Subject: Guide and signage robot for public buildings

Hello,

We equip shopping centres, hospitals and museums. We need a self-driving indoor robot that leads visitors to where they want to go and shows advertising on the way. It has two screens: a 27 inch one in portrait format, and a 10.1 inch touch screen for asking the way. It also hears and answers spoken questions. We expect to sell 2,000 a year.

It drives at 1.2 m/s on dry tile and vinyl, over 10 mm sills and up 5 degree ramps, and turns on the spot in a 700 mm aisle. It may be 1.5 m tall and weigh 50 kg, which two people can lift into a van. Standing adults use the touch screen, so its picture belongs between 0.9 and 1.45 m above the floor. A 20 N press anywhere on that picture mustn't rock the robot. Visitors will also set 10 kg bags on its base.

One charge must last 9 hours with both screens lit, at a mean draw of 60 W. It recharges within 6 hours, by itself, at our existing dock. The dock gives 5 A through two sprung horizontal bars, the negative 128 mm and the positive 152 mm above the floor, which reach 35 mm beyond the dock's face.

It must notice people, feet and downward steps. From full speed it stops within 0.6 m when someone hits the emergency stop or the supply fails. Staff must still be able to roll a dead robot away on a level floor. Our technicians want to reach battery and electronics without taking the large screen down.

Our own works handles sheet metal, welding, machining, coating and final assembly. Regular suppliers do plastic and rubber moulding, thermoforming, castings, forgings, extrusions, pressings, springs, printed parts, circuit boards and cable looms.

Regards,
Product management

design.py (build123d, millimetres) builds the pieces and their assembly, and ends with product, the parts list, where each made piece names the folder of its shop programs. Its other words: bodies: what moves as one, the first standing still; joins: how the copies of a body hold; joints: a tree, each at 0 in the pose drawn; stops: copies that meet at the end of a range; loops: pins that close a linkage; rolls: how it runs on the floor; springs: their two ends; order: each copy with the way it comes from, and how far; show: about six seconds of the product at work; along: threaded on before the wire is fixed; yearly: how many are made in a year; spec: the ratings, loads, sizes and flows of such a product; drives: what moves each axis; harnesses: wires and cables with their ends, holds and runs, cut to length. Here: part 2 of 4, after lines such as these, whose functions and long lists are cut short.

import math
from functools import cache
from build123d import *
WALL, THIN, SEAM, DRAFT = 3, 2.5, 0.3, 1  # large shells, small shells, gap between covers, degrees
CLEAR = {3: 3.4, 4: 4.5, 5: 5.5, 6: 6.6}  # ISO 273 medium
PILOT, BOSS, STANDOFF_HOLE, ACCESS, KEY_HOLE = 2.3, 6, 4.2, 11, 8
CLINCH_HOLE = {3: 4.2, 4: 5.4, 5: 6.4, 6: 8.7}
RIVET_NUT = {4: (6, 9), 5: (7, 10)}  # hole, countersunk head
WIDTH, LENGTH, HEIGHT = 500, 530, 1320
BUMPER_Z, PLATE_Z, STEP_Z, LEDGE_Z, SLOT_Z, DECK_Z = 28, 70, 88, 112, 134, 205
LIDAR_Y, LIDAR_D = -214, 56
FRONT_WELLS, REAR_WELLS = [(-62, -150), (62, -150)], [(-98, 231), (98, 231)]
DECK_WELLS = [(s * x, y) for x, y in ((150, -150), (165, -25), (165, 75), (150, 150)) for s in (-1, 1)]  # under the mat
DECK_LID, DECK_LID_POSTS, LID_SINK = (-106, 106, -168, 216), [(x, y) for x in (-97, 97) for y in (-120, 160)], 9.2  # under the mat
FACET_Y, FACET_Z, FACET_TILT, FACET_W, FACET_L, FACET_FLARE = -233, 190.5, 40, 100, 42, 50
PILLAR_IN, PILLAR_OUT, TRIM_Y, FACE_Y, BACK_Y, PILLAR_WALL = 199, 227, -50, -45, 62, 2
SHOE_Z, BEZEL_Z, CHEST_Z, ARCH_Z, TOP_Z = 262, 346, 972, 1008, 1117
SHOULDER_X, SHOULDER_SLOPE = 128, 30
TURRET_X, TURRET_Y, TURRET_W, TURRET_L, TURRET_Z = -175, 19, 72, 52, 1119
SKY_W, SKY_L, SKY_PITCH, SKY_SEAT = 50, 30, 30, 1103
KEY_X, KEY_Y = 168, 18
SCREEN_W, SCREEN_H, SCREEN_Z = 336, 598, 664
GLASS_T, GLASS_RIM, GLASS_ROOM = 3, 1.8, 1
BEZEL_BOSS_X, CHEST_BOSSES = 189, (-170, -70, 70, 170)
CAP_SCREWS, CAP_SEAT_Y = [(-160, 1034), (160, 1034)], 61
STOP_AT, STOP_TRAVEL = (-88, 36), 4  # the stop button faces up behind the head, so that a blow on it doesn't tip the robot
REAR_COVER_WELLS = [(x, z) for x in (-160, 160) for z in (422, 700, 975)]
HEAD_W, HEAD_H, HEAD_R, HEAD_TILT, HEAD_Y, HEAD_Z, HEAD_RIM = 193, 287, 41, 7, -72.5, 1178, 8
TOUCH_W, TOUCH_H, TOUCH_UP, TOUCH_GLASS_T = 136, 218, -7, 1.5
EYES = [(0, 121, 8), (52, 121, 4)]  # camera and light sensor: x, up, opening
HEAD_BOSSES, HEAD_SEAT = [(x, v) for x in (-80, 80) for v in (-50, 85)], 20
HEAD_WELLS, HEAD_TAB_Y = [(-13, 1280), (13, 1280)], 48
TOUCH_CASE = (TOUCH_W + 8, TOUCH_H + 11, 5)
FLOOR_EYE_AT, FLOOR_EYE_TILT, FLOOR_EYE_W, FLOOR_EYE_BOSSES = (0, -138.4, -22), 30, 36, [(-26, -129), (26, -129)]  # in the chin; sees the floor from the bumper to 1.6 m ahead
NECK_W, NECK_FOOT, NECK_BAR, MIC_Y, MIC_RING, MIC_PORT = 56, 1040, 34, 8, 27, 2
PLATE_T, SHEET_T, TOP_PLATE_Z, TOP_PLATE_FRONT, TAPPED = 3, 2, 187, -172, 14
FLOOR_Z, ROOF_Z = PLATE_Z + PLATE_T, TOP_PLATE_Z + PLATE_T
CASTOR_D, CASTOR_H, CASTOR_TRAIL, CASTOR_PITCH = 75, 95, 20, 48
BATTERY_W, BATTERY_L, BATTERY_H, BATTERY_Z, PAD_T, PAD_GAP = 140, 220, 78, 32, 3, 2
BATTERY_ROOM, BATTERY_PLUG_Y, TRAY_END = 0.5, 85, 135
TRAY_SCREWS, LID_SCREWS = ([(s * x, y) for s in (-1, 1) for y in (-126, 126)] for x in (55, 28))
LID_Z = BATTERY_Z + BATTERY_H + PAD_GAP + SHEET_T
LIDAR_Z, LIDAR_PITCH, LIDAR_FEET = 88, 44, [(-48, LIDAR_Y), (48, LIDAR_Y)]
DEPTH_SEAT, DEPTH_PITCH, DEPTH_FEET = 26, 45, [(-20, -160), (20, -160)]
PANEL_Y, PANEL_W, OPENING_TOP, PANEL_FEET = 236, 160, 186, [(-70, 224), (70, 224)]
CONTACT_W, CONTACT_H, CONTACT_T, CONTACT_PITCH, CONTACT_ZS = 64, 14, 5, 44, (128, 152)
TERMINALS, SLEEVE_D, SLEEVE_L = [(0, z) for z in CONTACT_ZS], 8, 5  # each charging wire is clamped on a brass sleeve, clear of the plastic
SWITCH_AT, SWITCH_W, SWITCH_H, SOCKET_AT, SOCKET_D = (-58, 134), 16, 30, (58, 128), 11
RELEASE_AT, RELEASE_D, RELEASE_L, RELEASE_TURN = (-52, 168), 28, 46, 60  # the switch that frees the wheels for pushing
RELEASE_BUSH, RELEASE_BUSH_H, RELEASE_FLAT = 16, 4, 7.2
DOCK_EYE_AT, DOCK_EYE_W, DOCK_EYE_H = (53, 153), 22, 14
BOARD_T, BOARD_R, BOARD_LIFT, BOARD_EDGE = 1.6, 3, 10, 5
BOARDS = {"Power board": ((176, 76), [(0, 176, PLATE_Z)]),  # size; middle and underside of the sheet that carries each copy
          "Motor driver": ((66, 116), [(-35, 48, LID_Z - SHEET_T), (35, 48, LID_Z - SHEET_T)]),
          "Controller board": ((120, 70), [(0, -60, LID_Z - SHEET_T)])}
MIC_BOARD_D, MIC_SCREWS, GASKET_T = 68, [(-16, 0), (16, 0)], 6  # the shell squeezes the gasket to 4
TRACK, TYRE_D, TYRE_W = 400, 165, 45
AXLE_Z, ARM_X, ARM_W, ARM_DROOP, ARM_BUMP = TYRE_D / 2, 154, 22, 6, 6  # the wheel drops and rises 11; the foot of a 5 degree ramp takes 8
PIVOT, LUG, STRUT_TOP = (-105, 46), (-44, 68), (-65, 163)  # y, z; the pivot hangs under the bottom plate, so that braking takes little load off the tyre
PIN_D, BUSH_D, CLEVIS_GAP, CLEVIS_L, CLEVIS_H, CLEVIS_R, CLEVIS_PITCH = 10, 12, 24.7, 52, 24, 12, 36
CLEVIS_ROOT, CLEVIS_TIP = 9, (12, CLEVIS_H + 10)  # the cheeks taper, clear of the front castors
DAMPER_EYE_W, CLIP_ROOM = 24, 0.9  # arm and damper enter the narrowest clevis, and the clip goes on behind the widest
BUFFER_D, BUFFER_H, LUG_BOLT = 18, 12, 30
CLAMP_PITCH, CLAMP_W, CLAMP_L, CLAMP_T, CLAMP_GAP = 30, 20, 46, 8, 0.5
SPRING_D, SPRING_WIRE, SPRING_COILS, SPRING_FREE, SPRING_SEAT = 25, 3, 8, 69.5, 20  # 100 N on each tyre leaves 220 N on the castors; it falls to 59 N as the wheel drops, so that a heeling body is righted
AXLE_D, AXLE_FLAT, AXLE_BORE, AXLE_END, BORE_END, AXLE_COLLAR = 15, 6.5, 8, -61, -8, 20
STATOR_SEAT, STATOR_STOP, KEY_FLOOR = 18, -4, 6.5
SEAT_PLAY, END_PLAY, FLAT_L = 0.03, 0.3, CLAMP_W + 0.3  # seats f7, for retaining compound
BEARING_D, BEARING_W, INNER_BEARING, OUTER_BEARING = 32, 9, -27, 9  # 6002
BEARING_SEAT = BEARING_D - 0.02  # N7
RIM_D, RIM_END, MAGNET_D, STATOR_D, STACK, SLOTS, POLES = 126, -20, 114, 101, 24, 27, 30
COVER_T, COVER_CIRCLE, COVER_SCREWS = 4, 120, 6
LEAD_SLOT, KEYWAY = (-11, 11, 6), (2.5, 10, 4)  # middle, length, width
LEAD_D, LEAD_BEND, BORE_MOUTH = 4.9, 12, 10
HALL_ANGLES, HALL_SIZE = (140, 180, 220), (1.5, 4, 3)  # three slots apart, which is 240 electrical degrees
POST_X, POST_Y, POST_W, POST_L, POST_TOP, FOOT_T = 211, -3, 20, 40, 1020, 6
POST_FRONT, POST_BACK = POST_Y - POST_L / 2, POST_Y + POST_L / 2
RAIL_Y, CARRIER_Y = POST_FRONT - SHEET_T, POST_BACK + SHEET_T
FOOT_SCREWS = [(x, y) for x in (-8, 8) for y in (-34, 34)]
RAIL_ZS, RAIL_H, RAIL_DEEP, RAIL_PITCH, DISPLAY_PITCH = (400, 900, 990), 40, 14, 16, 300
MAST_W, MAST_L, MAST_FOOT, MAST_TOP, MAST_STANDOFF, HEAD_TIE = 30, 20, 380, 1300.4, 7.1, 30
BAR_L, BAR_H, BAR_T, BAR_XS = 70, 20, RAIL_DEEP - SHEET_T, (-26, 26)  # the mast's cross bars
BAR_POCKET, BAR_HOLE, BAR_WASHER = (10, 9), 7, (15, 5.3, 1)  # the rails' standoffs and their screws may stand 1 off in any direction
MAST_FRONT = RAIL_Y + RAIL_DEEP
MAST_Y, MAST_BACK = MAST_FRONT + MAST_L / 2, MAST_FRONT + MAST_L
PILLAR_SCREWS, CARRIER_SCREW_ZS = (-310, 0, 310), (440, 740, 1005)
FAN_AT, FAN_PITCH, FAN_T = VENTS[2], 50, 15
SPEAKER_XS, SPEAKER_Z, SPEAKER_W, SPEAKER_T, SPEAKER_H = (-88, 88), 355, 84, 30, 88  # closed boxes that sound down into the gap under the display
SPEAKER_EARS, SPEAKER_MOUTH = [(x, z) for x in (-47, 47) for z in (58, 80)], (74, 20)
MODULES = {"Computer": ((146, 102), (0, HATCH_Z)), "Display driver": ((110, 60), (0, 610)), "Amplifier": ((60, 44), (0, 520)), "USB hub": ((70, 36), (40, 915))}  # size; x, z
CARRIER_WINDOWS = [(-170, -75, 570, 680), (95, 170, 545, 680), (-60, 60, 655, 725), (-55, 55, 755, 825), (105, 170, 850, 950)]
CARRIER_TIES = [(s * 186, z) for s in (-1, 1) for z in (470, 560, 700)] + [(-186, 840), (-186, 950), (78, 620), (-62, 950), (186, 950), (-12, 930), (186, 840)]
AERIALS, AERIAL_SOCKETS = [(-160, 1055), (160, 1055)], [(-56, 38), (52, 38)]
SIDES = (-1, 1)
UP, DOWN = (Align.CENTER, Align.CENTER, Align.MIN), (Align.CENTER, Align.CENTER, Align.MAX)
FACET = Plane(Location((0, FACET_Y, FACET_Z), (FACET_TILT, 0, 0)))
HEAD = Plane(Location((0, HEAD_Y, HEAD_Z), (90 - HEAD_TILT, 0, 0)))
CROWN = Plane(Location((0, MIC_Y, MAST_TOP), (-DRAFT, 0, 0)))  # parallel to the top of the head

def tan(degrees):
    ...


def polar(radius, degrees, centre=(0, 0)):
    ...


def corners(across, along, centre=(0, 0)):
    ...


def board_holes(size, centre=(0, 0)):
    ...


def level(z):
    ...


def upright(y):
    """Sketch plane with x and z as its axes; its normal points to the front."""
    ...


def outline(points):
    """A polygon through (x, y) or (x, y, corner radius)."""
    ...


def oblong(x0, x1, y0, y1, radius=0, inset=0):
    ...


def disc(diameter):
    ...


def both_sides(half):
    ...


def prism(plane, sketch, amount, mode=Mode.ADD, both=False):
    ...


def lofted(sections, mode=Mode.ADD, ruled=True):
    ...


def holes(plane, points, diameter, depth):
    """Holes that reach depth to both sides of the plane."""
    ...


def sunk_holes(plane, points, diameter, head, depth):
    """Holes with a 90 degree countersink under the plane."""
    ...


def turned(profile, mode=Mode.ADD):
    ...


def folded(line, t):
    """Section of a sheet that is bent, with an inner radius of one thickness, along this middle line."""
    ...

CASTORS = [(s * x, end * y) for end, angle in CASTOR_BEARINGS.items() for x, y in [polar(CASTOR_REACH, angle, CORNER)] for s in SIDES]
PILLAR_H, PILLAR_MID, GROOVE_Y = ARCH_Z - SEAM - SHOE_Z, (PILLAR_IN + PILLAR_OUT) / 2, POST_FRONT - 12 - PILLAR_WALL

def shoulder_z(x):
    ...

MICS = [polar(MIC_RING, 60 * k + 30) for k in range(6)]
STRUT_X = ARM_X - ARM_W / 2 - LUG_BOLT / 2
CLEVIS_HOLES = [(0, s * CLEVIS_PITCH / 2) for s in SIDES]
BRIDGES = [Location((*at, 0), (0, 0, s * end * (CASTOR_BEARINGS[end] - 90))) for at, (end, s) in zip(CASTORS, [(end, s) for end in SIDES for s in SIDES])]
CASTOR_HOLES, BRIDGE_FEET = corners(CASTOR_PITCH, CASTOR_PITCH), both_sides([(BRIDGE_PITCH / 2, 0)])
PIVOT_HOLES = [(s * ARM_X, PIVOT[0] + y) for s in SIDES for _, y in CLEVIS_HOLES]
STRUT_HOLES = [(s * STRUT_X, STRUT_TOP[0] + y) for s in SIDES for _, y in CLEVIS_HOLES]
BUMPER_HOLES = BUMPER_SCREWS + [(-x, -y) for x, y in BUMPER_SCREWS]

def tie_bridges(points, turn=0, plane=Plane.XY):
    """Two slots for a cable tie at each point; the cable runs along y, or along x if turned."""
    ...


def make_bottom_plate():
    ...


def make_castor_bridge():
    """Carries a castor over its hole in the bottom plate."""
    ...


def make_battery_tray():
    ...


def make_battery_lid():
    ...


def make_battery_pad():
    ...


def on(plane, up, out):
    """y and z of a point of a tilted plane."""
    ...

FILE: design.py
def make_camera_bracket():
    tip, z = on(FACET, -10, -DEPTH_SEAT - SHEET_T / 2), TOP_PLATE_Z - SHEET_T / 2
    with BuildPart() as part:
        prism(Plane.YZ, folded([tip, (tip[0] + (z - tip[1]) / tan(FACET_TILT), z), (DEPTH_FEET[0][1] + 10, z)], SHEET_T), 30, both=True)
        holes(level(z), DEPTH_FEET, CLINCH_HOLE[4], 5)
        holes(FACET.offset(-DEPTH_SEAT), [(s * DEPTH_PITCH / 2, 0) for s in SIDES], CLEAR[3], 5)
    return part.part


def release_bush(play=0):
    """Its flat keeps the switch from turning in the panel."""
    return disc(RELEASE_BUSH + 2 * play) & oblong(-RELEASE_BUSH, RELEASE_FLAT + play, -RELEASE_BUSH, RELEASE_BUSH)


def make_service_panel():
    """Insulating carrier of the dock contacts, the dock sensor, the breaker and release switches and the charging socket; the top plate backs its upper edge."""
    half, back = PANEL_W / 2, PANEL_Y - WALL
    with BuildPart() as part:
        prism(upright(PANEL_Y), oblong(-half, half, FLOOR_Z, ROOF_Z), WALL)
        lofted([(upright(back), oblong(-half, half, FLOOR_Z, FLOOR_Z + WALL + 0.1)), (upright(back - 16), oblong(0.3 - half, half - 0.3, FLOOR_Z + 0.15, FLOOR_Z + WALL - 0.05))])  # foot
        for x, y in PANEL_FEET:
            prism(level(FLOOR_Z), outline([(x - 2.6, back - 17), (x - 2.3, y + 2.3, 2), (x + 2.3, y + 2.3, 2), (x + 2.6, back - 17)]), 5, Mode.SUBTRACT)
        for s in SIDES:
            lofted([(upright(y), oblong(s * 37 - t, s * 37 + t, FLOOR_Z + 1, top)) for y, t, top in ((back, 0.9, CONTACT_ZS[1] + CONTACT_H / 2), (back - 15, 0.6, FLOOR_Z + 6))])  # gusset
        holes(upright(PANEL_Y), [(s * CONTACT_PITCH / 2, z) for z in CONTACT_ZS for s in SIDES], CLEAR[4], 5)
        holes(upright(PANEL_Y), [SOCKET_AT], SOCKET_D + 0.2, 5)
        holes(upright(PANEL_Y), TERMINALS, SLEEVE_D + 0.6, 5)
        prism(upright(PANEL_Y), Pos(*RELEASE_AT) * release_bush(0.1), 5, Mode.SUBTRACT)
        for at, w, h in ((SWITCH_AT, SWITCH_W, SWITCH_H), (DOCK_EYE_AT, DOCK_EYE_W, DOCK_EYE_H)):
            prism(upright(PANEL_Y), Pos(*at) * oblong(-w / 2, w / 2, -h / 2, h / 2, 0, -0.1), 5, Mode.SUBTRACT)
    return part.part


def make_dock_contact():
    with BuildPart() as part:
        with BuildSketch():
            RectangleRounded(CONTACT_W, CONTACT_H, 3)
        extrude(amount=CONTACT_T)
        holes(Plane.XY, [(k * CONTACT_PITCH / 2, 0) for k in (-1, 0, 1)], 4, CONTACT_T)
    return part.part


# ---------------------------------------------------------------- suspension

def swung(point, degrees):
    return tuple((Vector(point) - Vector(PIVOT)).rotate(Axis.Z, degrees) + Vector(PIVOT))[:2]


CLAMP_Z = AXLE_Z - AXLE_FLAT
STRUT_L = math.dist(LUG, STRUT_TOP)
STRUT_IN, STRUT_OUT = STRUT_L - math.dist(swung(LUG, ARM_BUMP), STRUT_TOP), math.dist(swung(LUG, -ARM_DROOP), STRUT_TOP) - STRUT_L


def arm_outline():
    """From the side: it climbs from the pivot through the bottom plate to a saddle over the axle."""
    (y, z), eye, jaw, seat = PIVOT, 11, CLAMP_Z + CLAMP_GAP, AXLE_D / 2
    with BuildSketch() as shape:
        add(outline([(y - eye, z - eye, 10), (-70, z - eye, 12), (-31, 58, 10), (-31, jaw, 7), (24, jaw, 2), (24, 102, 8), (-30, 102, 12), (-76, z + eye, 12), (y - eye, z + eye, 10)]))
        with Locations((0, AXLE_Z - 10)):
            SlotCenterToCenter(20, 2 * seat, rotation=90, mode=Mode.SUBTRACT)
    return shape.sketch


def make_suspension_arm():
    """Drawn from the side: its x and y are the robot's y and z."""
    with BuildPart() as part:
        prism(Plane.XY, arm_outline(), ARM_W / 2, both=True)
        holes(Plane.XY, [PIVOT], BUSH_D, ARM_W)
        chamfer(part.edges(Select.LAST).filter_by(GeomType.CIRCLE), 0.5)
        holes(Plane.XY, [LUG], 8, ARM_W)
        for d, depth in ((5, TAPPED), (4.2, TAPPED + 3)):
            holes(upright(CLAMP_Z + CLAMP_GAP), [(s * CLAMP_PITCH / 2, 0) for s in SIDES], d, depth)
    return part.part


def make_axle_clamp():
    with BuildPart() as part:
        with BuildSketch():
            Rectangle(CLAMP_W, CLAMP_L)
        extrude(amount=CLAMP_T)
        holes(Plane.XY, [(0, s * CLAMP_PITCH / 2) for s in SIDES], CLEAR[5], CLAMP_T)
    return part.part


def make_clevis():
    half = (CLEVIS_GAP + PLATE_T) / 2
    with BuildPart() as part:
        prism(Plane.XZ, folded(both_sides([(half, CLEVIS_TIP[1]), (half, PLATE_T / 2)]), PLATE_T), CLEVIS_L / 2, both=True)
        prism(Plane.YZ, outline(both_sides([(CLEVIS_L / 2, 0), (CLEVIS_L / 2, CLEVIS_ROOT, PLATE_T), (*CLEVIS_TIP, CLEVIS_R)])), CLEVIS_GAP, Mode.INTERSECT, both=True)
        holes(Plane.YZ, [(0, CLEVIS_H)], PIN_D, CLEVIS_GAP)
        holes(Plane.XY, CLEVIS_HOLES, CLINCH_HOLE[5], 5)
    return part.part


PIN_GRIP = CLEVIS_GAP + 2 * PLATE_T + CLIP_ROOM


def make_pivot_pin():
    r = PIN_D / 2 - 0.025
    with BuildPart() as part:  # groove for a DIN 6799 clip 8
        turned([(0, -2.5), (7, -2.5), (7, 0), (r, 0), (r, PIN_GRIP), (4, PIN_GRIP), (4, PIN_GRIP + 1.05), (r, PIN_GRIP + 1.05), (r, PIN_GRIP + 3), (r - 0.8, PIN_GRIP + 3.8), (0, PIN_GRIP + 3.8)])
    return part.part


def make_spring():
    return ring(SPRING_D, SPRING_D - 2 * SPRING_WIRE, STRUT_L - 2 * SPRING_SEAT)


# ---------------------------------------------------------------- hub motor

def hub_profile(stock=0):
    """stock: what the casting has on the faces that are turned."""
    rim, seat, bearing, top, lead = RIM_D / 2, MAGNET_D / 2, BEARING_SEAT / 2, TYRE_W / 2, 0.5
    mouth = [(seat - stock, RIM_END - stock), (seat - stock - 0.3, STACK / 2 - stock)] if stock else [(seat + lead, RIM_END), (seat, RIM_END + lead), (seat, STACK / 2)]
    bore = [(bearing - stock, OUTER_BEARING), (bearing - stock - 0.45, OUTER_BEARING + BEARING_W - stock)] if stock else [(bearing + lead, OUTER_BEARING), (bearing, OUTER_BEARING + lead), (bearing, OUTER_BEARING + BEARING_W)]
    return [(0, top), (rim - 0.6, top, 2), (rim, RIM_END - stock), *mouth, (seat - 1.4, STACK / 2 - stock), (seat - 1.6, top - 4, 1), (21, top - 4, 1.5), (20.5, OUTER_BEARING), *bore,
            (13.5, OUTER_BEARING + BEARING_W - stock), (13.3, top - 3), (0, top - 3)]


COVER_HOLES = [polar(COVER_CIRCLE / 2, 360 / COVER_SCREWS * k + 30) for k in range(COVER_SCREWS)]


def make_hub():
    with BuildPart() as part:
        turned(hub_profile())
        holes(level(RIM_END), COVER_HOLES, 3, 8)
        holes(level(RIM_END), COVER_HOLES, 2.5, 10)
    return part.part


def cover_profile(stock=0):
    rim, spigot, bearing, back, mouth = RIM_D / 2, MAGNET_D / 2 - 0.02, BEARING_SEAT / 2, RIM_END - COVER_T, INNER_BEARING + BEARING_W
    pilot = [(spigot + stock + 0.1, RIM_END + stock, 0.5), (spigot + stock, RIM_END + 3)] if stock else [(spigot, RIM_END), (spigot, RIM_END + 2.5), (spigot - 0.5, RIM_END + 3)]
    bore = [(bearing - stock, mouth), (bearing - stock - 0.45, INNER_BEARING + stock)] if stock else [(bearing + 0.5, mouth), (bearing, mouth - 0.5), (bearing, INNER_BEARING)]
    return [(8, INNER_BEARING - 3), (20, INNER_BEARING - 3, 1.5), (20.5, back, 1.5), (rim - 0.1, back), (rim, RIM_END + stock), *pilot, (53.5, RIM_END + 3), (53.2, RIM_END - 0.5, 1),
            (20.5, RIM_END - 0.5, 1), (20.3, mouth), *bore, (13.5, INNER_BEARING + stock), (13.4, INNER_BEARING - 0.7), (8.1, INNER_BEARING - 0.7)]


def make_end_cover():
    with BuildPart() as part:
        turned(cover_profile())
        holes(level(RIM_END), COVER_HOLES, CLEAR[3], COVER_T + 1)
    return part.part


def make_tyre():
    r, half = TYRE_D / 2, TYRE_W / 2
    with BuildPart() as part:
        turned([(RIM_D / 2, RIM_END), (RIM_D / 2 + 3, -half), (r, -half, 9), (r, half, 9), (RIM_D / 2 + 2.5, half), (RIM_D / 2 - 0.56, -RIM_END)])
        for s in SIDES:  # tread grooves beside a smooth middle band
            with Locations((0, 0, s * (half / 2 + 5))), PolarLocations(r, 30, 3 * s):
                Box(4, 2.5, half, mode=Mode.SUBTRACT)
    return part.part


AXLE_TIP, FLAT_AT = OUTER_BEARING + BEARING_W, ARM_X - TRACK / 2


def make_axle():
    r, bore, seat, collar, shoulder = (AXLE_D - SEAT_PLAY) / 2, AXLE_BORE / 2, (STATOR_SEAT - SEAT_PLAY) / 2, AXLE_COLLAR / 2, INNER_BEARING + BEARING_W
    step = OUTER_BEARING - END_PLAY
    with BuildPart() as part:
        turned([(bore, AXLE_END + BORE_MOUTH / 2 - bore), (BORE_MOUTH / 2, AXLE_END), (r - 0.6, AXLE_END), (r, AXLE_END + 0.6), (r, shoulder), (collar, shoulder), (collar, STATOR_STOP), (seat, STATOR_STOP), (seat, step - 0.3), (seat - 0.3, step),
                (r, step), (r, AXLE_TIP - 0.6), (r - 0.6, AXLE_TIP), (0, AXLE_TIP), (0, BORE_END + bore * tan(31)), (bore, BORE_END)])
        with Locations((AXLE_FLAT + 2, 0, FLAT_AT)):
            Box(4, AXLE_D, FLAT_L, mode=Mode.SUBTRACT)
        for (middle, length, width), floor in ((LEAD_SLOT, 0), (KEYWAY, KEY_FLOOR)):  # the keyway takes a DIN 6885 key 4 x 4
            with BuildSketch(Plane.YZ.offset(floor)), Locations((0, middle)):
                SlotOverall(length, width, rotation=90)
            extrude(amount=collar, mode=Mode.SUBTRACT)
    return part.part


# ---------------------------------------------------------------- upright frame

PILLAR_Z = SHOE_Z + PILLAR_H / 2
POST_HOLES = [(-1, z + s * RAIL_PITCH / 2, 5) for z in RAIL_ZS for s in SIDES] + [(-1, PILLAR_Z + z, 4) for z in PILLAR_SCREWS] + [(1, z, 5) for z in CARRIER_SCREW_ZS]  # face, height, thread


def make_post():
    with BuildPart() as part:
        with BuildSketch(level(ROOF_Z + FOOT_T)):
            RectangleRounded(POST_W, POST_L, 3)
            RectangleRounded(POST_W - 2 * SHEET_T, POST_L - 2 * SHEET_T, 1, mode=Mode.SUBTRACT)
        extrude(amount=POST_TOP - ROOF_Z - FOOT_T)
        for face, z, thread in POST_HOLES:
            sunk_holes(Plane((0, face * POST_L / 2, z), z_dir=(0, face, 0)), [(0, 0)], *RIVET_NUT[thread], 3)
    return part.part


def make_post_foot():
    with BuildPart() as part:
        with BuildSketch():
            RectangleRounded(34, 86, 4)
        extrude(amount=FOOT_T)
        holes(Plane.XY, FOOT_SCREWS, 6, FOOT_T)  # M6, screwed from the wheel's bay
    return part.part


def make_rail():
    """A channel between the posts, with a flat tab on each; its web stands on y = 0."""
    half = (RAIL_H - SHEET_T) / 2
    with BuildPart() as part:
        prism(Plane.YZ, folded([(RAIL_DEEP - 0.5, -half), (SHEET_T / 2, -half), (SHEET_T / 2, half), (RAIL_DEEP - 0.5, half)], SHEET_T), PILLAR_IN - 3, both=True)
        with BuildSketch(Plane.XZ):
            RectangleRounded(2 * POST_X + POST_W, RAIL_H - 4 * SHEET_T - 2, 2)
        extrude(amount=-SHEET_T)
        holes(Plane.XZ, corners(2 * POST_X, RAIL_PITCH), CLEAR[5], 3)
        holes(Plane.XZ, [(x, 0) for x in BAR_XS], MAST_STANDOFF, 3)
        holes(Plane.XZ, both_sides([(DISPLAY_PITCH / 2, 0)]), CLEAR[4], 3)
        holes(Plane.XZ, both_sides([(BEZEL_BOSS_X, 0)]) + [(x, 0) for x in CHEST_BOSSES], CLEAR[3], 3)
    return part.part


MODULE_HOLES = [p for size, at in MODULES.values() for p in board_holes(size, at)]
SPEAKER_HOLES = [(at + x, SPEAKER_Z + z) for at in SPEAKER_XS for x, z in SPEAKER_EARS]
MAST_HOLES = [(x, z) for z in RAIL_ZS for x in BAR_XS]
CARRIER_HOLES = [(s * POST_X, z) for s in SIDES for z in CARRIER_SCREW_ZS]
CARRIER_NUTS = REAR_COVER_WELLS + CAP_SCREWS + corners(FAN_PITCH, FAN_PITCH, FAN_AT)
DRIVER_HOLES = [(x, z) for x in (-BEZEL_BOSS_X, -DISPLAY_PITCH / 2, *BAR_XS, DISPLAY_PITCH / 2, BEZEL_BOSS_X) for z in RAIL_ZS[:2]]  # to the screws of bezel, display and mast


def grille():
    with BuildSketch() as slots:
        for k, length in enumerate((55, 52, 45, 32)):
            with GridLocations(0, 6.5 * (2 * k + 1), 1, 2):
                SlotOverall(length, 4.5)
    return slots.sketch


def make_electronics_plate():
    """Drawn from the front: its y is the robot's z."""
    half = POST_X + POST_W / 2
    with BuildPart() as part:
        with BuildSketch():
            add(outline(both_sides([(half, 388, 5), (half, 1045, 10), (140, 1045, 5), (140, 1005, 10), (50, 1005, 10), (50, 965, 10)])))
            add([oblong(*window, 12) for window in CARRIER_WINDOWS] + [Pos(*FAN_AT) * grille()], mode=Mode.SUBTRACT)
        extrude(amount=SHEET_T)
        for points, d in ((DRIVER_HOLES, ACCESS), (CARRIER_HOLES, CLEAR[5]), (MODULE_HOLES, STANDOFF_HOLE),
                          (CARRIER_NUTS, CLINCH_HOLE[4]), (SPEAKER_HOLES, CLINCH_HOLE[3])):
            holes(Plane.XY, points, d, SHEET_T)
        tie_bridges(CARRIER_TIES)
    return part.part


def make_mast():
    """Carries the head, and shares a push on it among the three rails."""
    with BuildPart() as part:
        with BuildSketch(level(MAST_FOOT)), Locations((0, MAST_Y)):
            RectangleRounded(MAST_W, MAST_L, 3)
            RectangleRounded(MAST_W - 2 * SHEET_T, MAST_L - 2 * SHEET_T, 1, mode=Mode.SUBTRACT)
        extrude(amount=HEIGHT - MAST_FOOT)
        split(bisect_by=CROWN, keep=Keep.BOTTOM)
    return part.part


def make_mast_bar():
    """Welded across the mast, then drilled; two screws clamp it flat on a rail's web, which lies at z = 0."""
    (d, deep), r = BAR_POCKET, BAR_HOLE / 2
    with BuildPart() as part:
        Box(BAR_L, BAR_H, BAR_T, align=UP)
        with Locations(*[(x, 0, deep) for x in BAR_XS]):
            Cylinder(d / 2, deep, align=DOWN, mode=Mode.SUBTRACT)
            Cone(d / 2, r, (d / 2 - r) * tan(31), align=UP, mode=Mode.SUBTRACT)
            Cylinder(r, BAR_T, align=UP, mode=Mode.SUBTRACT)
    return part.part


def make_neck_bracket():
    """Welded to the mast's front and top; two cross bars carry the head's bezel."""
    y, tab, half = MAST_FRONT - PLATE_T / 2, HEAD_TAB_Y - PLATE_T / 2, NECK_BAR / 2
    knee, top = on(HEAD, -80, -HEAD_SEAT - PLATE_T / 2), on(CROWN, 0, PLATE_T / 2)
    rise = (top[1] - knee[1] + (top[0] - knee[0]) * tan(DRAFT)) / (1 + tan(HEAD_TILT) * tan(DRAFT))
    line = [(y, NECK_FOOT), (y, NECK_FOOT + 32), knee, (knee[0] + rise * tan(HEAD_TILT), knee[1] + rise), (tab, top[1] - (tab - top[0]) * tan(DRAFT)), (tab, HEAD_WELLS[0][1] - 8)]
    with BuildPart() as part:
        prism(Plane.YZ, folded(line, PLATE_T), NECK_W / 2, both=True)
        for x, up in HEAD_BOSSES[2:]:
            prism(HEAD.offset(-HEAD_SEAT), outline(both_sides([(NECK_W / 2, up - half), (x + 6, up - 8, 4), (x + 6, up + 8, 4), (NECK_W / 2, up + half)])), -PLATE_T)
        holes(HEAD.offset(-HEAD_SEAT), HEAD_BOSSES, CLEAR[3], 4)
        holes(upright(tab), HEAD_WELLS, CLINCH_HOLE[3], 3)
        holes(CROWN, MIC_SCREWS, STANDOFF_HOLE, 4)
        tie_bridges([(0, HEAD_TIE)], plane=HEAD.offset(-HEAD_SEAT - PLATE_T))
    return part.part


# ---------------------------------------------------------------- circuit boards

def bare_board(name):
    size = BOARDS[name][0]
    with BuildPart() as part:
        with BuildSketch():
            RectangleRounded(*size, BOARD_R)
        extrude(amount=BOARD_T)
        holes(Plane.XY, board_holes(size), 3.2, BOARD_T)
    return part.part


def make_power_board():
    return bare_board("Power board")


def make_motor_driver():
    return bare_board("Motor driver")


def make_controller_board():
    return bare_board("Controller board")


def make_microphone_board():
    with BuildPart() as part:
        Cylinder(MIC_BOARD_D / 2, BOARD_T, align=UP)
        holes(Plane.XY, MIC_SCREWS, 3.2, BOARD_T)
    return part.part


def make_microphone_gasket():
    with BuildPart() as part:
        add(ring(2 * MIC_RING + 15, 2 * MIC_RING - 15, GASKET_T))
        holes(Plane.XY, MICS, 6.5, GASKET_T)
    return part.part


def make_speaker_gasket():
    with BuildPart() as part:
        with BuildSketch():
            RectangleRounded(SPEAKER_W, SPEAKER_T, 3)
            RectangleRounded(*SPEAKER_MOUTH, 2, mode=Mode.SUBTRACT)
        extrude(amount=GASKET_T)
    return part.part


# ---------------------------------------------------------------- bought fasteners

def ring(outer, inner, height, z=0):
    with BuildPart() as part:
        with BuildSketch(level(z)):
            Circle(outer / 2)
            Circle(inner / 2, mode=Mode.SUBTRACT)
        extrude(amount=height)
    return part.part


def hexagon(flats):
    return outline([polar(flats / math.sqrt(3), 60 * k) for k in range(6)])


@cache
def make_button_screw(d, length):
    head, key = {3: (5.7, 2), 4: (7.6, 2.5), 5: (9.5, 3), 6: (10.5, 4)}[d]  # ISO 7380
    with BuildPart() as part:
        turned([(0, -length), (0.39 * d, -length), (d / 2, 0.12 * d - length), (d / 2, 0), (head / 2, 0), (head / 2, 0.1 * d), (0.38 * head, 0.4 * d, 0.4 * d), (0.42 * d, 0.55 * d), (0, 0.55 * d)])
        prism(level(0.55 * d), hexagon(key), -0.35 * d, Mode.SUBTRACT)
    return part.part


@cache
def make_tapping_screw(length=9.5):
    with BuildPart() as part:
        turned([(0, -length), (0.3, -length), (1.45, 2.3 - length), (1.45, 0), (2.75, 0), (2.75, 2.4, 1.2), (0, 2.4)])
        for turn in (0, 90):
            with Locations(Location((0, 0, 2.4), (0, 0, turn))):
                Box(3, 0.7, 2.6, mode=Mode.SUBTRACT)
    return part.part


def make_countersunk_screw():
    with BuildPart() as part:  # ISO 10642 M4 x 10
        turned([(0, -10), (1.6, -10), (2, -9.6), (2, -2.48), (4.48, 0), (0, 0)])
        prism(Plane.XY, hexagon(2.5), -1.8, Mode.SUBTRACT)
    return part.part


def make_clinch_nut(d):
    body, height = {3: (6.3, 1.5), 4: (7.9, 2), 5: (8.7, 2), 6: (11, 4)}[d]
    with BuildPart() as part:
        turned([(d / 2, -0.9), (CLINCH_HOLE[d] / 2, -0.9), (CLINCH_HOLE[d] / 2, 0), (body / 2, 0), (body / 2, height), (d / 2, height)])
    return part.part


def make_rivet_nut(d):
    body, head = (size / 2 for size in RIVET_NUT[d])
    with BuildPart() as part:  # without the bulge that setting raises behind the wall
        turned([(d / 2, -d - 5), (body, -d - 5), (body, body - head), (head, 0), (d / 2 + 0.2, 0), (d / 2 + 0.2, -3.5), (d / 2, -3.5)])
    return part.part


@cache
def make_hex_standoff(length):
    with BuildPart() as part:
        prism(Plane.XY, hexagon(7), length)
        Cylinder(2, 8, align=DOWN)
        holes(level(length), [(0, 0)], 4, 9)
    return part.part


def make_e_clip():
    with BuildPart() as part:
        add(ring(16, 8, 1))
        prism(Plane.XY, outline([(0, -3.3), (3, -3.3), (9, -5), (9, 5), (3, 3.3), (0, 3.3)]), 1, Mode.SUBTRACT)
    return part.part


def make_shoulder_screw():
    with BuildPart() as part:  # ISO 7379
        turned([(0, -13), (4, -13), (4, 0), (PIN_D / 2 - 0.01, 0), (PIN_D / 2 - 0.01, LUG_BOLT), (8, LUG_BOLT), (8, LUG_BOLT + 7, 1), (0, LUG_BOLT + 7)])
        prism(level(LUG_BOLT + 7), hexagon(5), -4, Mode.SUBTRACT)
    return part.part


def make_bush():
    with BuildPart() as part:  # sold oversize for an H7 bore; drawn as pressed in
        turned([(PIN_D / 2, -9), (BUSH_D / 2 - 0.4, -9), (BUSH_D / 2, -8.2), (BUSH_D / 2, 0), (9, 0), (9, 1), (PIN_D / 2, 1)])
    return part.part


# ---------------------------------------------------------------- bought running gear

def damper_eye(z, width):
    with Locations((0, 0, z)):
        Cylinder(8, width, rotation=(0, 90, 0))
        Cylinder(PIN_D / 2 + 0.02, width, rotation=(0, 90, 0), mode=Mode.SUBTRACT)


DAMPER_NOSE = SPRING_SEAT + BUFFER_H + STRUT_IN
PISTON = DAMPER_NOSE + 4 + STRUT_OUT


def make_damper_body():
    """Its nose lands on the bump rubber while the piston still has 10 to go."""
    seat, rim, floor = STRUT_L - SPRING_SEAT, SPRING_D / 2 + 0.5, PISTON + 5 + STRUT_IN + 10
    with BuildPart() as part:
        turned([(3.05, DAMPER_NOSE), (8.5, DAMPER_NOSE), (8.5, seat), (rim, seat), (rim, seat + 3), (6, seat + 5), (6, STRUT_L - 5.2), (0, STRUT_L - 5.2), (0, floor), (6, floor), (6, DAMPER_NOSE + 4), (3.05, DAMPER_NOSE + 4)])
        damper_eye(STRUT_L, DAMPER_EYE_W)
    return part.part


def make_damper_rod():
    rim = SPRING_D / 2 + 0.5
    with BuildPart() as part:  # the piston's rebound cushion is drawn as part of it
        turned([(0, 6), (5, 6), (5, SPRING_SEAT - 5), (rim, SPRING_SEAT - 3), (rim, SPRING_SEAT), (3, SPRING_SEAT), (3, PISTON), (5.95, PISTON), (5.95, PISTON + 5), (0, PISTON + 5)])
        damper_eye(0, LUG_BOLT - 0.4)
    return part.part


HALLS = [Location((*polar((STATOR_D - HALL_SIZE[0]) / 2 - 0.1, angle), -STACK / 2), (0, 0, angle)) for angle in HALL_ANGLES]
COIL_END = STACK / 2 + 3.5


def make_stator():
    with BuildPart() as part:
        with BuildSketch():
            Circle(STATOR_D / 2)
            Circle(STATOR_D / 2 - 2.5, mode=Mode.SUBTRACT)
            with PolarLocations(STATOR_D / 2 - 1, SLOTS, 180 / SLOTS):
                Rectangle(6, 2, mode=Mode.SUBTRACT)
            with PolarLocations(40, SLOTS):
                Rectangle(18, 4)
            Circle(33)
            Circle(28, mode=Mode.SUBTRACT)
        extrude(amount=STACK / 2, both=True)
        turned([(STATOR_SEAT / 2, STATOR_STOP), (14, STATOR_STOP), (14, 0), (29, 0), (29, 3), (14, 3), (14, 8), (STATOR_SEAT / 2, 8)])
        with Locations((KEY_FLOOR + 2, 0, 0)):
            Box(4.4, KEYWAY[2], STACK, mode=Mode.SUBTRACT)
        with Locations(*HALLS):  # notches in the tooth tips
            Box(*(size + 0.4 for size in HALL_SIZE), align=UP, mode=Mode.SUBTRACT)
    return part.part


def make_winding():
    with BuildPart() as coil:
        with BuildSketch(Plane.YZ.offset(35)):
            RectangleRounded(7.6, 2 * COIL_END, 3)
            Rectangle(4, STACK, mode=Mode.SUBTRACT)
        extrude(amount=12)
    with BuildPart() as part:
        with PolarLocations(0, SLOTS):
            add(coil.part)
        add(ring(76, 72, 2, STACK / 2 + 2.5))
    return part.part

def make_sensor_board():
    """The encoder's read head, and a sector over the coils' ends from which three Hall sensors reach into the slot openings, 0.6 from the magnets."""
    with BuildPart() as part:
        add([ring(STATOR_D, 58, -1, -COIL_END), ring(64, 58, STACK / 2 - COIL_END, -STACK / 2)])
        prism(Plane.XY, outline([(0, 0), polar(STATOR_D, HALL_ANGLES[0] - 8), polar(STATOR_D, HALL_ANGLES[-1] + 8)]), -STACK, Mode.INTERSECT)
        add(ring(64, 30, -1, -STACK / 2))
        with Locations((-18, 0, -STACK / 2 - 1)):
            Box(4, 4, 1.5, align=DOWN)
        with Locations(*HALLS):
            Box(*HALL_SIZE, align=UP)
            Box(0.5, 3, COIL_END - STACK / 2, align=DOWN)
        with Locations((25, 0, -STACK / 2)):
            Box(30, 10, 6, mode=Mode.SUBTRACT)
    return part.part


def make_motor_lead():
    z = LEAD_SLOT[0] + (LEAD_SLOT[1] - LEAD_SLOT[2]) / 2
    with BuildPart() as part:
        with BuildLine(Plane.XZ):
            FilletPolyline((0, AXLE_END - 1), (0, z), (28, z), radius=LEAD_BEND)
        with BuildSketch(level(AXLE_END - 1)):
            Circle(LEAD_D / 2)
        sweep()
        Cylinder(28, 200, mode=Mode.INTERSECT)
    return part.part


def make_magnet_ring():
    with BuildPart() as part:
        with BuildSketch():
            Circle(MAGNET_D / 2 - 0.02)
            Circle(STATOR_D / 2 + 0.5, mode=Mode.SUBTRACT)
            with PolarLocations(STATOR_D / 2 + 1, POLES):
                Rectangle(5, 1, mode=Mode.SUBTRACT)
        extrude(amount=STACK / 2, both=True)
    return part.part


def make_key():
    with BuildPart() as part:
        with BuildSketch(Plane.YZ.offset(KEY_FLOOR)), Locations((0, KEYWAY[0])):
            SlotOverall(*KEYWAY[1:], rotation=90)
        extrude(amount=KEYWAY[2])
    return part.part


CASTOR_AXLE = (0, CASTOR_TRAIL, CASTOR_D / 2 - CASTOR_H)


def make_castor_plate():
    with BuildPart() as part:
        with BuildSketch():
            RectangleRounded(60, 60, 5)
        extrude(amount=-2)
        holes(Plane.XY, corners(CASTOR_PITCH, CASTOR_PITCH), 6.2, 3)
        turned([(0, -2), (14.4, -2), (18.4, -5.6), (4, -5.6), (4, -12.2), (5.8, -12.2), (3.6, -14), (0, -14)])  # upper ball race and king pin
    return part.part


def make_castor_fork():
    _, y, z = CASTOR_AXLE
    with BuildPart() as part:
        prism(Plane.XZ, folded(both_sides([(13.5, -CASTOR_H), (13.5, -11)]), 2), CASTOR_D, both=True)
        prism(Plane.YZ, outline([(-20, -10), (20, -10), (y + 12, z - 8, 7), (y - 4, z - 8, 7), (-20, -18)]), CASTOR_D, Mode.INTERSECT, both=True)
        turned([(0, -10), (20, -10), (18.4, -5.8), (0, -5.8)])  # lower ball race
        holes(Plane.XY, [(0, 0)], 8.2, 15)
        with Locations(CASTOR_AXLE):
            Cylinder(3, 30, rotation=(0, 90, 0))
        for s in SIDES:
            prism(Plane.YZ.offset(s * 14.5), Pos(y, z) * hexagon(9.6), s * 3.9)
    return part.part


def make_castor_wheel():
    half = [(3.1, 12.3), (7.4, 12.3), (7.4, 4), (28, 4), (28, 11), (CASTOR_D / 2, 11, 6)]
    with BuildPart() as part:
        turned(half + [(p[0], -p[1], *p[2:]) for p in half[::-1]])
    return part.part


def make_rubber_stop():
    """The bump rubber on the damper's rod; it also centres the spring."""
    return ring(BUFFER_D, 6, BUFFER_H, SPRING_SEAT)


# ---------------------------------------------------------------- bought electrics

def add_sockets(unit):
    for plug, at, out, row in SOCKETS[unit].values():
        w, h, deep = PLUGS[plug]
        with Locations(Plane(at, x_dir=row, z_dir=out)):
            Box(w + 1.6, h + 1.6, deep + 1.5, align=DOWN)
            Box(w + 0.2, h + 0.2, deep, align=DOWN, mode=Mode.SUBTRACT)


def edge_socket(unit, plug, side, along):
    """A side-entry socket at the edge of a module that stands behind the display."""
    w, h = MODULES[unit][0]
    out = {"left": (-1, 0, 0), "right": (1, 0, 0), "top": (0, 0, 1), "bottom": (0, 0, -1)}[side]
    return plug, (out[0] * w / 2 + abs(out[2]) * along, BOARD_T + PLUGS[plug][1] / 2 + 0.8, out[2] * h / 2 + abs(out[0]) * along), out, (abs(out[2]), 0, abs(out[0]))


PLUGS = {"JST VH 2": (7.9, 8.5, 7), "JST XH 2": (7.3, 5.7, 5), "JST PH 2": (5.8, 4.5, 4.5), "JST PH 4": (9.8, 4.5, 4.5), "JST PH 3": (7.8, 4.5, 4.5), "JST GH 4": (6.2, 4.2, 3),
         "DF13 2x15": (20.4, 4.5, 2.8), "USB-A": (12, 4.5, 12), "USB-C": (8.3, 2.5, 6.5), "XT60": (15.5, 8.2, 8)}  # width, height and depth of the mouth
EDGES = {"Computer": {"supply": ("JST VH 2", "left", -25), "fan": ("JST PH 2", "left", 25), "base": ("JST PH 4", "right", -28), "depth": ("USB-A", "right", 0),
                      "video": ("DF13 2x15", "bottom", -20), "sound": ("JST PH 3", "bottom", 50), "sky": ("JST GH 4", "top", -42), "head": ("DF13 2x15", "top", -12), "hub": ("JST GH 4", "top", 30)},
         "Display driver": {"supply": ("JST XH 2", "left", -13), "panel": ("DF13 2x15", "left", 8), "video": ("DF13 2x15", "top", 10)},
         "Amplifier": {"supply": ("JST VH 2", "left", 0), "sound": ("JST PH 3", "right", 0), "left": ("JST PH 2", "bottom", -10), "right": ("JST PH 2", "bottom", 10)},
         "USB hub": {"host": ("JST GH 4", "bottom", 8), "microphones": ("JST GH 4", "top", -18), "camera": ("JST GH 4", "top", 0), "floor": ("JST GH 4", "top", 18)}}
FLOOR_EYE = Plane(Location(FLOOR_EYE_AT, (90 + HEAD_TILT - FLOOR_EYE_TILT, 0, 0)))  # in the head's frame
SOCKETS = {unit: {name: edge_socket(unit, *socket) for name, socket in sockets.items()} for unit, sockets in EDGES.items()} | {  # plug, mouth, way out, row; in the unit's own frame
    "Battery": {"out": ("XT60", (-BATTERY_W / 2, BATTERY_PLUG_Y, 64), (-1, 0, 0), (0, 1, 0))},
    "Lidar": {"out": ("JST GH 4", (0, LIDAR_D / 2, 8), (0, 1, 0), (1, 0, 0))},
    "Depth camera": {"out": ("USB-C", (45, 0, 8), (1, 0, 0), (0, 1, 0))},
    "Display": {"in": ("DF13 2x15", (-125, 3, -20), (0, 0, -1), (1, 0, 0))},
    "Head display": {"in": ("DF13 2x15", (-45, 30, -8), (0, -1, 0), (1, 0, 0))},
    "Head camera": {"out": ("JST GH 4", (40, 0, -9), (0, 0, -1), (1, 0, 0))},
    "Floor camera": {"out": ("JST GH 4", tuple(FLOOR_EYE.from_local_coords((-12, 0, -14))), tuple(-FLOOR_EYE.z_dir), (1, 0, 0))},
    "Power key": {"out": ("JST PH 2", (0, 0, -6), (0, 0, -1), (0, 1, 0))},
    "Dock sensor": {"out": ("JST GH 4", (0, 0, -14), (0, 0, -1), (1, 0, 0))},
    "Ceiling camera": {"out": ("JST GH 4", (0, 9, -6), (0, 0, -1), (1, 0, 0))}}


def make_module(unit):
    """A bought board with its sockets, its main chip and, where it runs warm, a finned sink."""
    w, h = MODULES[unit][0]
    with BuildPart() as part:
        prism(Plane.XZ, oblong(-w / 2, w / 2, -h / 2, h / 2, BOARD_R), -BOARD_T)
        holes(Plane.XZ, board_holes((w, h)), 3.2, 3)
        add_sockets(unit)
        prism(upright(BOARD_T), oblong(-h / 5, h / 5, -h / 5, h / 5), -3)
        with Locations(upright(BOARD_T)), GridLocations(w * 0.55, h / 4, 2, 2):
            Cylinder(3, 6, align=DOWN)
        if unit == "Computer":
            with Locations(upright(BOARD_T + 3)), GridLocations(4.8, 0, 9, 1):
                Box(1.5, h * 0.4, 14, align=DOWN)
            with Locations(upright(BOARD_T)), Locations(*AERIAL_SOCKETS):
                Cylinder(1, 1.2, align=DOWN)
    return part.part


def make_battery():
    with BuildPart() as part:
        Box(BATTERY_W, BATTERY_L, BATTERY_H, align=UP)
        fillet(part.edges(), 4)
        add_sockets("Battery")
        _, mouth, out, row = SOCKETS["Battery"]["out"]
        with Locations(Plane(mouth, x_dir=row, z_dir=out)), GridLocations(7.2, 0, 2, 1):
            Cylinder(2.1, PLUGS["XT60"][2], align=DOWN)
    return part.part


def make_lidar():
    r = LIDAR_D / 2
    with BuildPart() as part:
        prism(Plane.XY, oblong(-r, r, -r, r, 6), 20)
        turned([(0, 20), (r - 0.5, 20), (r - 0.5, 28), (r - 2, 29), (r - 3, 43, 4), (0, 43)])
        holes(Plane.XY, corners(LIDAR_PITCH, LIDAR_PITCH), 3, 8)
        add_sockets("Lidar")
    return part.part


def make_depth_camera():
    with BuildPart() as part:
        prism(Plane.XY, oblong(-45, 45, -12, 12, 6), 19)
        holes(level(19), [(x, 0) for x in (-25, -8, 8, 25)], 9, 1)
        holes(Plane.XY, [(s * DEPTH_PITCH / 2, 0) for s in SIDES], 3, 6)
        add_sockets("Depth camera")
    return part.part


def make_ceiling_camera():
    with BuildPart() as part:
        prism(Plane.XY, oblong(-19, 19, -15, 15, 2), -BOARD_T)
        Box(15, 15, 5, align=UP)
        Cylinder(7, TURRET_Z - SKY_SEAT - 2, align=UP)
        holes(Plane.XY, [(s * SKY_PITCH / 2, 0) for s in SIDES], 3.2, 3)
        add_sockets("Ceiling camera")
    return part.part


def make_head_camera():
    with BuildPart() as part:
        prism(Plane.XY, oblong(-12, 58, -6, 6, 2), -5)
        for x, _, opening in EYES:
            with Locations((x, 0)):
                Cylinder(opening / 2 - 0.2, 2, align=UP)
        add_sockets("Head camera")
    return part.part


def make_floor_camera():
    with BuildPart() as part:
        prism(FLOOR_EYE, oblong(-FLOOR_EYE_W / 2, FLOOR_EYE_W / 2, -6, 6, 2), -14)
        holes(FLOOR_EYE, both_sides([(7, 0)]), 6, 0.8)
        x, up = FLOOR_EYE_BOSSES[1]
        prism(level(-HEAD_SEAT), oblong(-x - 5, x + 5, up - 4, up + 4, 2), -SHEET_T)
        holes(level(-HEAD_SEAT), FLOOR_EYE_BOSSES, 3.2, WALL)
        add_sockets("Floor camera")
    return part.part


DISPLAY_DEEP = RAIL_Y - FACE_Y - GLASS_T - THIN
DISPLAY_HOLES = [(s * DISPLAY_PITCH / 2, z - SCREEN_Z) for s in SIDES for z in RAIL_ZS[:2]]


def screen(inset=0):
    return oblong(-SCREEN_W / 2, SCREEN_W / 2, -SCREEN_H / 2, SCREEN_H / 2, 0, inset)


def make_display():
    with BuildPart() as part:
        prism(Plane.XZ, screen(-10), DISPLAY_DEEP)
        prism(upright(-DISPLAY_DEEP), screen(-1 - GLASS_ROOM), -2, Mode.SUBTRACT)
        holes(Plane.XZ, DISPLAY_HOLES, 4, 8)
        add_sockets("Display")
    return part.part


def pane(sketch, thickness):
    with BuildPart() as part:
        prism(Plane.XY, sketch, -thickness)
    return part.part


def touch_picture(inset=0):
    return oblong(-TOUCH_W / 2, TOUCH_W / 2, -TOUCH_H / 2, TOUCH_H / 2, 0, inset)


def make_head_display():
    """The backlight's case; cell, touch sensor and cover glass are one laminate on its front."""
    with BuildPart() as part:
        Box(*TOUCH_CASE, align=DOWN)
        prism(Plane.XY, touch_picture(-GLASS_ROOM), -1.5, Mode.SUBTRACT)
        add_sockets("Head display")
    return part.part


def make_speaker():
    """Its back lies on y = 0, and its oval cone looks down from z = 0."""
    with BuildPart() as part:
        prism(Plane.XY, oblong(-SPEAKER_W / 2, SPEAKER_W / 2, 0, SPEAKER_T, 3), SPEAKER_H)
        (x, low), (_, high) = SPEAKER_EARS[2:]
        prism(Plane.XZ, oblong(-x, x, low, high, 0, -5), -SHEET_T)
        holes(Plane.XZ, SPEAKER_EARS, CLEAR[3], WALL)
        with BuildSketch(), Locations((0, SPEAKER_T / 2)):
            SlotOverall(*SPEAKER_MOUTH)
        extrude(amount=5, taper=45, mode=Mode.SUBTRACT)
    return part.part


def make_fan():
    with BuildPart() as part:
        with BuildSketch():
            RectangleRounded(60, 60, 4)
            Circle(28.5, mode=Mode.SUBTRACT)
        extrude(amount=FAN_T)
        Cylinder(14.5, FAN_T - 0.5, align=UP)
        with PolarLocations(21, 3, 30):
            Box(16, 3.8, 2.4, align=UP)
        with Locations((0, 0, 8.5)), PolarLocations(20, 7):
            Box(14, 14, 1, rotation=(40, 0, 0))
        holes(Plane.XY, corners(FAN_PITCH, FAN_PITCH), 4.3, FAN_T)
    return part.part


def make_fan_guard():
    with BuildPart() as part:
        prism(Plane.XY, oblong(-30, 30, -30, 30, 4) - grille(), 1)
        holes(Plane.XY, corners(FAN_PITCH, FAN_PITCH), CLEAR[4], 2)
    return part.part


def make_stop_body():
    with BuildPart() as part:
        turned([(0, -28), (7.5, -28), (7.5, -9.5), (8, -9.5), (8, 0), (10, 0), (10, 5, 1.2), (6.7, 5), (6.7, 0), (0, 0)])
        with Locations((0, 0, -28)), GridLocations(8, 8, 2, 2):
            Box(2.8, 0.5, 6, align=DOWN)
    return part.part


def make_stop_head():
    with BuildPart() as part:
        turned([(0, STOP_TRAVEL), (6.6, STOP_TRAVEL), (6.6, 13), (15, 13, 1.5), (15, 27, 7), (0, 27)])
    return part.part


def snap_in_body(w, h, deep):
    Box(w + 3, h + 3, 2, align=UP)
    Box(w, h, deep, align=DOWN)
    for s in SIDES:
        prism(Plane.YZ, outline([(s * h / 2, -WALL), (s * (h / 2 + 0.7), -WALL), (s * h / 2, -12)]), 4, both=True)


def make_dock_sensor():
    with BuildPart() as part:
        snap_in_body(DOCK_EYE_W, DOCK_EYE_H, 14)
        holes(level(2), [(x, 0) for x in (-7, 0, 7)], 5, 0.8)
        add_sockets("Dock sensor")
    return part.part


def make_breaker():
    with BuildPart() as part:
        snap_in_body(SWITCH_W, SWITCH_H, 24)
        prism(Plane.YZ, outline([(-11, 2), (11, 2), (11, 6), (0, 3.5), (-11, 3)]), SWITCH_W / 2 - 2, both=True)
        with Locations((0, 0, -24)), GridLocations(0, 16, 1, 2):
            Box(6.3, 0.8, 8, align=DOWN)
    return part.part


def make_release_body():
    with BuildPart() as part:
        prism(level(-WALL), disc(RELEASE_D), -RELEASE_L)
        prism(level(-WALL), release_bush(), WALL + RELEASE_BUSH_H)
        holes(level(RELEASE_BUSH_H), [(0, 0)], 6.1, 12)
    return part.part


def make_release_knob():
    foot = RELEASE_BUSH_H + 0.2
    with BuildPart() as part:
        turned([(0, foot - 12), (3, foot - 12), (3, foot), (11, foot), (11, foot + 4, 1), (0, foot + 4)])
        prism(level(foot + 4), oblong(-3, 3, -9.5, 9.5, 2.5), 13)
    return part.part


def make_charging_socket():
    with BuildPart() as part:
        turned([(0, -16), (SOCKET_D / 2, -16), (SOCKET_D / 2, 0), (7, 0), (7, 2), (2.9, 2), (2.9, -9), (1.2, -9), (1.2, 0), (0, 0)])
        with Locations((0, 0, -16)), GridLocations(6, 0, 2, 1):
            Box(0.5, 2.5, 5, align=DOWN)
    return part.part


def make_power_key():
    with BuildPart() as part:
        prism(Plane.XY, oblong(-36, 36, -24, 24, 10), 1.5)
        fillet(part.edges().group_by(Axis.Z)[-1], 1)
        prism(level(1.5), oblong(-24, 24, -5, 5, 4), -0.4, Mode.SUBTRACT)
        add_sockets("Power key")
    return part.part


def make_aerial():
    with BuildPart() as part:
        Box(50, 16, 1, align=UP)
        Box(6, 5, 3, align=UP)
    return part.part


# ---------------------------------------------------------------- where each copy stands; left comes before right

HERE, FLIP = Location(), Rot(180, 0, 0)


def from_above(points, z):
    return [Pos(x, y, z) for x, y, *_ in points]


def from_below(points, z):
    return [place * FLIP for place in from_above(points, z)]


def from_front(points, y):
    return [Location((x, y, z), (90, 0, 0)) for x, z in points]


def from_behind(points, y):
    return [place * FLIP for place in from_front(points, y)]


def within(frames, places):
    return [frame * place for frame in frames for place in places]


def across(x, point, way):
    """On the left and on the right, pointing outward (1) or inward (-1)."""
    return [Location((s * x, *point), (0, 90 * s * way, 0)) for s in SIDES]


WHEELS = [Plane((s * TRACK / 2, 0, AXLE_Z), x_dir=(0, 0, -1), z_dir=(s, 0, 0)).location for s in SIDES]
STRUT_WAY = tuple((Vector(0, *STRUT_TOP) - Vector(0, *LUG)).normalized())
STRUTS = [Plane((s * STRUT_X, *LUG), x_dir=(1, 0, 0), z_dir=STRUT_WAY).location for s in SIDES]
PINS = [pin for x, point in ((ARM_X, PIVOT), (STRUT_X, STRUT_TOP)) for pin in across(x - PIN_GRIP / 2, point, 1)]  # midway in their end float
BOARD_POSTS = [Pos(*p, at[2]) for size, places in BOARDS.values() for at in places for p in board_holes(size, at)]
MODULE_POSTS = from_behind(MODULE_HOLES, POST_BACK)
MIC_POSTS = within([CROWN.location], from_above(MIC_SCREWS, 0))
CASTOR_SEATS = within(BRIDGES, [Pos(0, 0, CASTOR_H)])
CLEVISES = from_below([(s * ARM_X, PIVOT[0]) for s in SIDES], PLATE_Z) + from_below([(s * STRUT_X, STRUT_TOP[0]) for s in SIDES], TOP_PLATE_Z)
NUTS = {3: from_front(SPEAKER_HOLES, POST_BACK) + from_front(HEAD_WELLS, HEAD_TAB_Y - PLATE_T),
        4: from_above(BUMPER_HOLES + LIDAR_FEET, FLOOR_Z) + from_below(FRONT_WELLS + REAR_WELLS + PANEL_FEET, PLATE_Z) + from_below(DECK_WELLS + DECK_LID_POSTS, TOP_PLATE_Z)
        + from_below(DEPTH_FEET, TOP_PLATE_Z - SHEET_T) + from_front(CARRIER_NUTS, POST_BACK),
        5: from_above(TRAY_SCREWS, FLOOR_Z) + from_below(LID_SCREWS, PLATE_Z) + within(CLEVISES, from_above(CLEVIS_HOLES, PLATE_T)),
        6: within(BRIDGES, from_above(CASTOR_HOLES, CASTOR_H + PLATE_T) + from_above(BRIDGE_FEET, FLOOR_Z + PLATE_T))}
POST_NUTS = {d: [Location((s * POST_X, POST_Y + face * POST_L / 2, z), (-90 * face, 0, 0)) for s in SIDES for face, z, size in POST_HOLES if size == d] for d in RIVET_NUT}
ON_BOARD = [Pos(0, 0, BOARD_LIFT + BOARD_T)]
PILLARS = [Location((0, 0, PILLAR_Z), (0, turn, 0)) for turn in (180, 0)]
PILLAR_HOLES = [(s * POST_X, PILLAR_Z + z) for s in SIDES for z in PILLAR_SCREWS]
STOP_BUTTON = from_above([STOP_AT], TOP_Z)
RELEASE_SWITCH = from_behind([RELEASE_AT], PANEL_Y)[0]
HEAD_BACK = TOUCH_GLASS_T + THIN
UNITS = {"Battery": Pos(0, 0, BATTERY_Z), "Lidar": Pos(0, LIDAR_Y, LIDAR_Z), "Depth camera": FACET.offset(-DEPTH_SEAT).location, "Display": Pos(0, RAIL_Y, SCREEN_Z),
         "Head display": HEAD.location * Pos(0, TOUCH_UP, -TOUCH_GLASS_T), "Head camera": HEAD.location * Pos(0, EYES[0][1], -HEAD_BACK), "Ceiling camera": Pos(TURRET_X, TURRET_Y, SKY_SEAT),
         "Floor camera": HEAD.location, "Dock sensor": from_behind([DOCK_EYE_AT], PANEL_Y)[0],
         "Power key": Location((KEY_X, KEY_Y, shoulder_z(KEY_X)), (0, SHOULDER_SLOPE, 0))} | {unit: Pos(x, POST_BACK + BOARD_LIFT, z) for unit, (_, (x, z)) in MODULES.items()}

if __name__ == "__main__":
    screw, tapping, standoff = make_button_screw, make_tapping_screw(), ring(STANDOFF_HOLE, 3, BOARD_LIFT)
    bearings = within(WHEELS, [Pos(0, 0, INNER_BEARING), Pos(0, 0, OUTER_BEARING)])
    assembly = Compound(children=[
        Pos(0, 0, PLATE_Z) * make_bottom_plate(),  # Bottom plate-1
        *within(NUTS[3], [make_clinch_nut(3)]),  # Clinch nut M3
        *within(NUTS[4], [make_clinch_nut(4)]),  # Clinch nut M4
        *within(NUTS[5], [make_clinch_nut(5)]),  # Clinch nut M5
        *within(NUTS[6], [make_clinch_nut(6)]),  # Clinch nut M6
        *within(POST_NUTS[4], [make_rivet_nut(4)]),  # Rivet nut M4
        *within(POST_NUTS[5], [make_rivet_nut(5)]),  # Rivet nut M5
        *within(BOARD_POSTS + MODULE_POSTS + MIC_POSTS, [standoff]),  # Standoff
        *within(within(BOARD_POSTS + MODULE_POSTS + MIC_POSTS, ON_BOARD), [screw(3, 6)]),  # Board screw
        *within(BRIDGES, [make_castor_bridge()]),  # Castor bridge
        *within(within(BRIDGES, from_below(BRIDGE_FEET, PLATE_Z)), [screw(6, 10)]),  # Bridge screw
        *within(CASTOR_SEATS, [make_castor_plate()]),  # Castor plate
        *within(from_above(CASTORS, CASTOR_H), [make_castor_fork()]),  # Castor fork
        *within(within(from_above(CASTORS, CASTOR_H), [Location(CASTOR_AXLE, (0, 90, 0))]), [make_castor_wheel()]),  # Castor wheel
        *within(within(CASTOR_SEATS, from_below(CASTOR_HOLES, -2)), [screw(6, 10)]),  # Castor screw
        *within(WHEELS, [make_axle()]),  # Axle
        *within(WHEELS, [make_key()]),  # Parallel key
        *within(WHEELS, [make_stator()]),  # Stator
        *within(WHEELS, [make_winding()]),  # Winding
        *within(WHEELS, [make_sensor_board()]),  # Hall board
        *within(WHEELS, [make_motor_lead()]),  # Motor lead
        *within(WHEELS, [make_magnet_ring()]),  # Magnet ring
        *within(WHEELS, [ring(40, 33, 2, INNER_BEARING + BEARING_W)]),  # Encoder ring
        *within(bearings, [ring(20.4, AXLE_D, BEARING_W)]),  # Bearing inner ring
        *within(bearings, [ring(BEARING_D, 20.6, BEARING_W)]),  # Bearing outer ring
        *within(WHEELS, [make_hub()]),  # Hub
        *within(WHEELS, [make_end_cover()]),  # End cover
        *within(WHEELS, [make_tyre()]),  # Tyre
        *within(within(WHEELS, from_below(COVER_HOLES, RIM_END - COVER_T)), [screw(3, 10)]),  # End cover screw
        *within([Plane.YZ.offset(s * ARM_X).location for s in SIDES], [make_suspension_arm()]),  # Suspension arm
        *within(across(ARM_X + ARM_W / 2, PIVOT, 1) + across(ARM_X - ARM_W / 2, PIVOT, -1), [make_bush()]),  # Flanged bush
        *within([Pos(s * ARM_X, 0, CLAMP_Z - CLAMP_T) for s in SIDES], [make_axle_clamp()]),  # Axle clamp
        *within(from_below(corners(2 * ARM_X, CLAMP_PITCH), CLAMP_Z - CLAMP_T), [screw(5, 20)]),  # Clamp screw
        *within(CLEVISES, [make_clevis()]),  # Clevis
        *within(from_above(PIVOT_HOLES, FLOOR_Z) + from_above(STRUT_HOLES, ROOF_Z), [screw(5, 8)]),  # Clevis screw
        *within(PINS, [make_pivot_pin()]),  # Pivot pin
        *within(within(PINS, [Location((0, 0, PIN_GRIP), (0, 0, 90))]), [make_e_clip()]),  # Pin clip
        *within(STRUTS, [make_rubber_stop()]),  # Rubber stop
        *within(STRUTS, [make_damper_body()]),  # Damper body
        *within(STRUTS, [make_damper_rod()]),  # Damper rod
        *within(within(STRUTS, [Pos(0, 0, SPRING_SEAT)]), [make_spring()]),  # Spring
        *within(across(ARM_X - ARM_W / 2, LUG, -1), [make_shoulder_screw()]),  # Shoulder screw
        HERE * make_battery_tray(),  # Battery tray-1
        UNITS["Battery"] * make_battery(),  # Battery-1
        Pos(0, 0, LID_Z - SHEET_T - PAD_T) * make_battery_pad(),  # Battery pad-1
        HERE * make_battery_lid(),  # Battery lid-1
        *within(from_below(TRAY_SCREWS, PLATE_Z - SHEET_T) + from_above(LID_SCREWS, FLOOR_Z + SHEET_T), [screw(5, 8)]),  # Tray screw
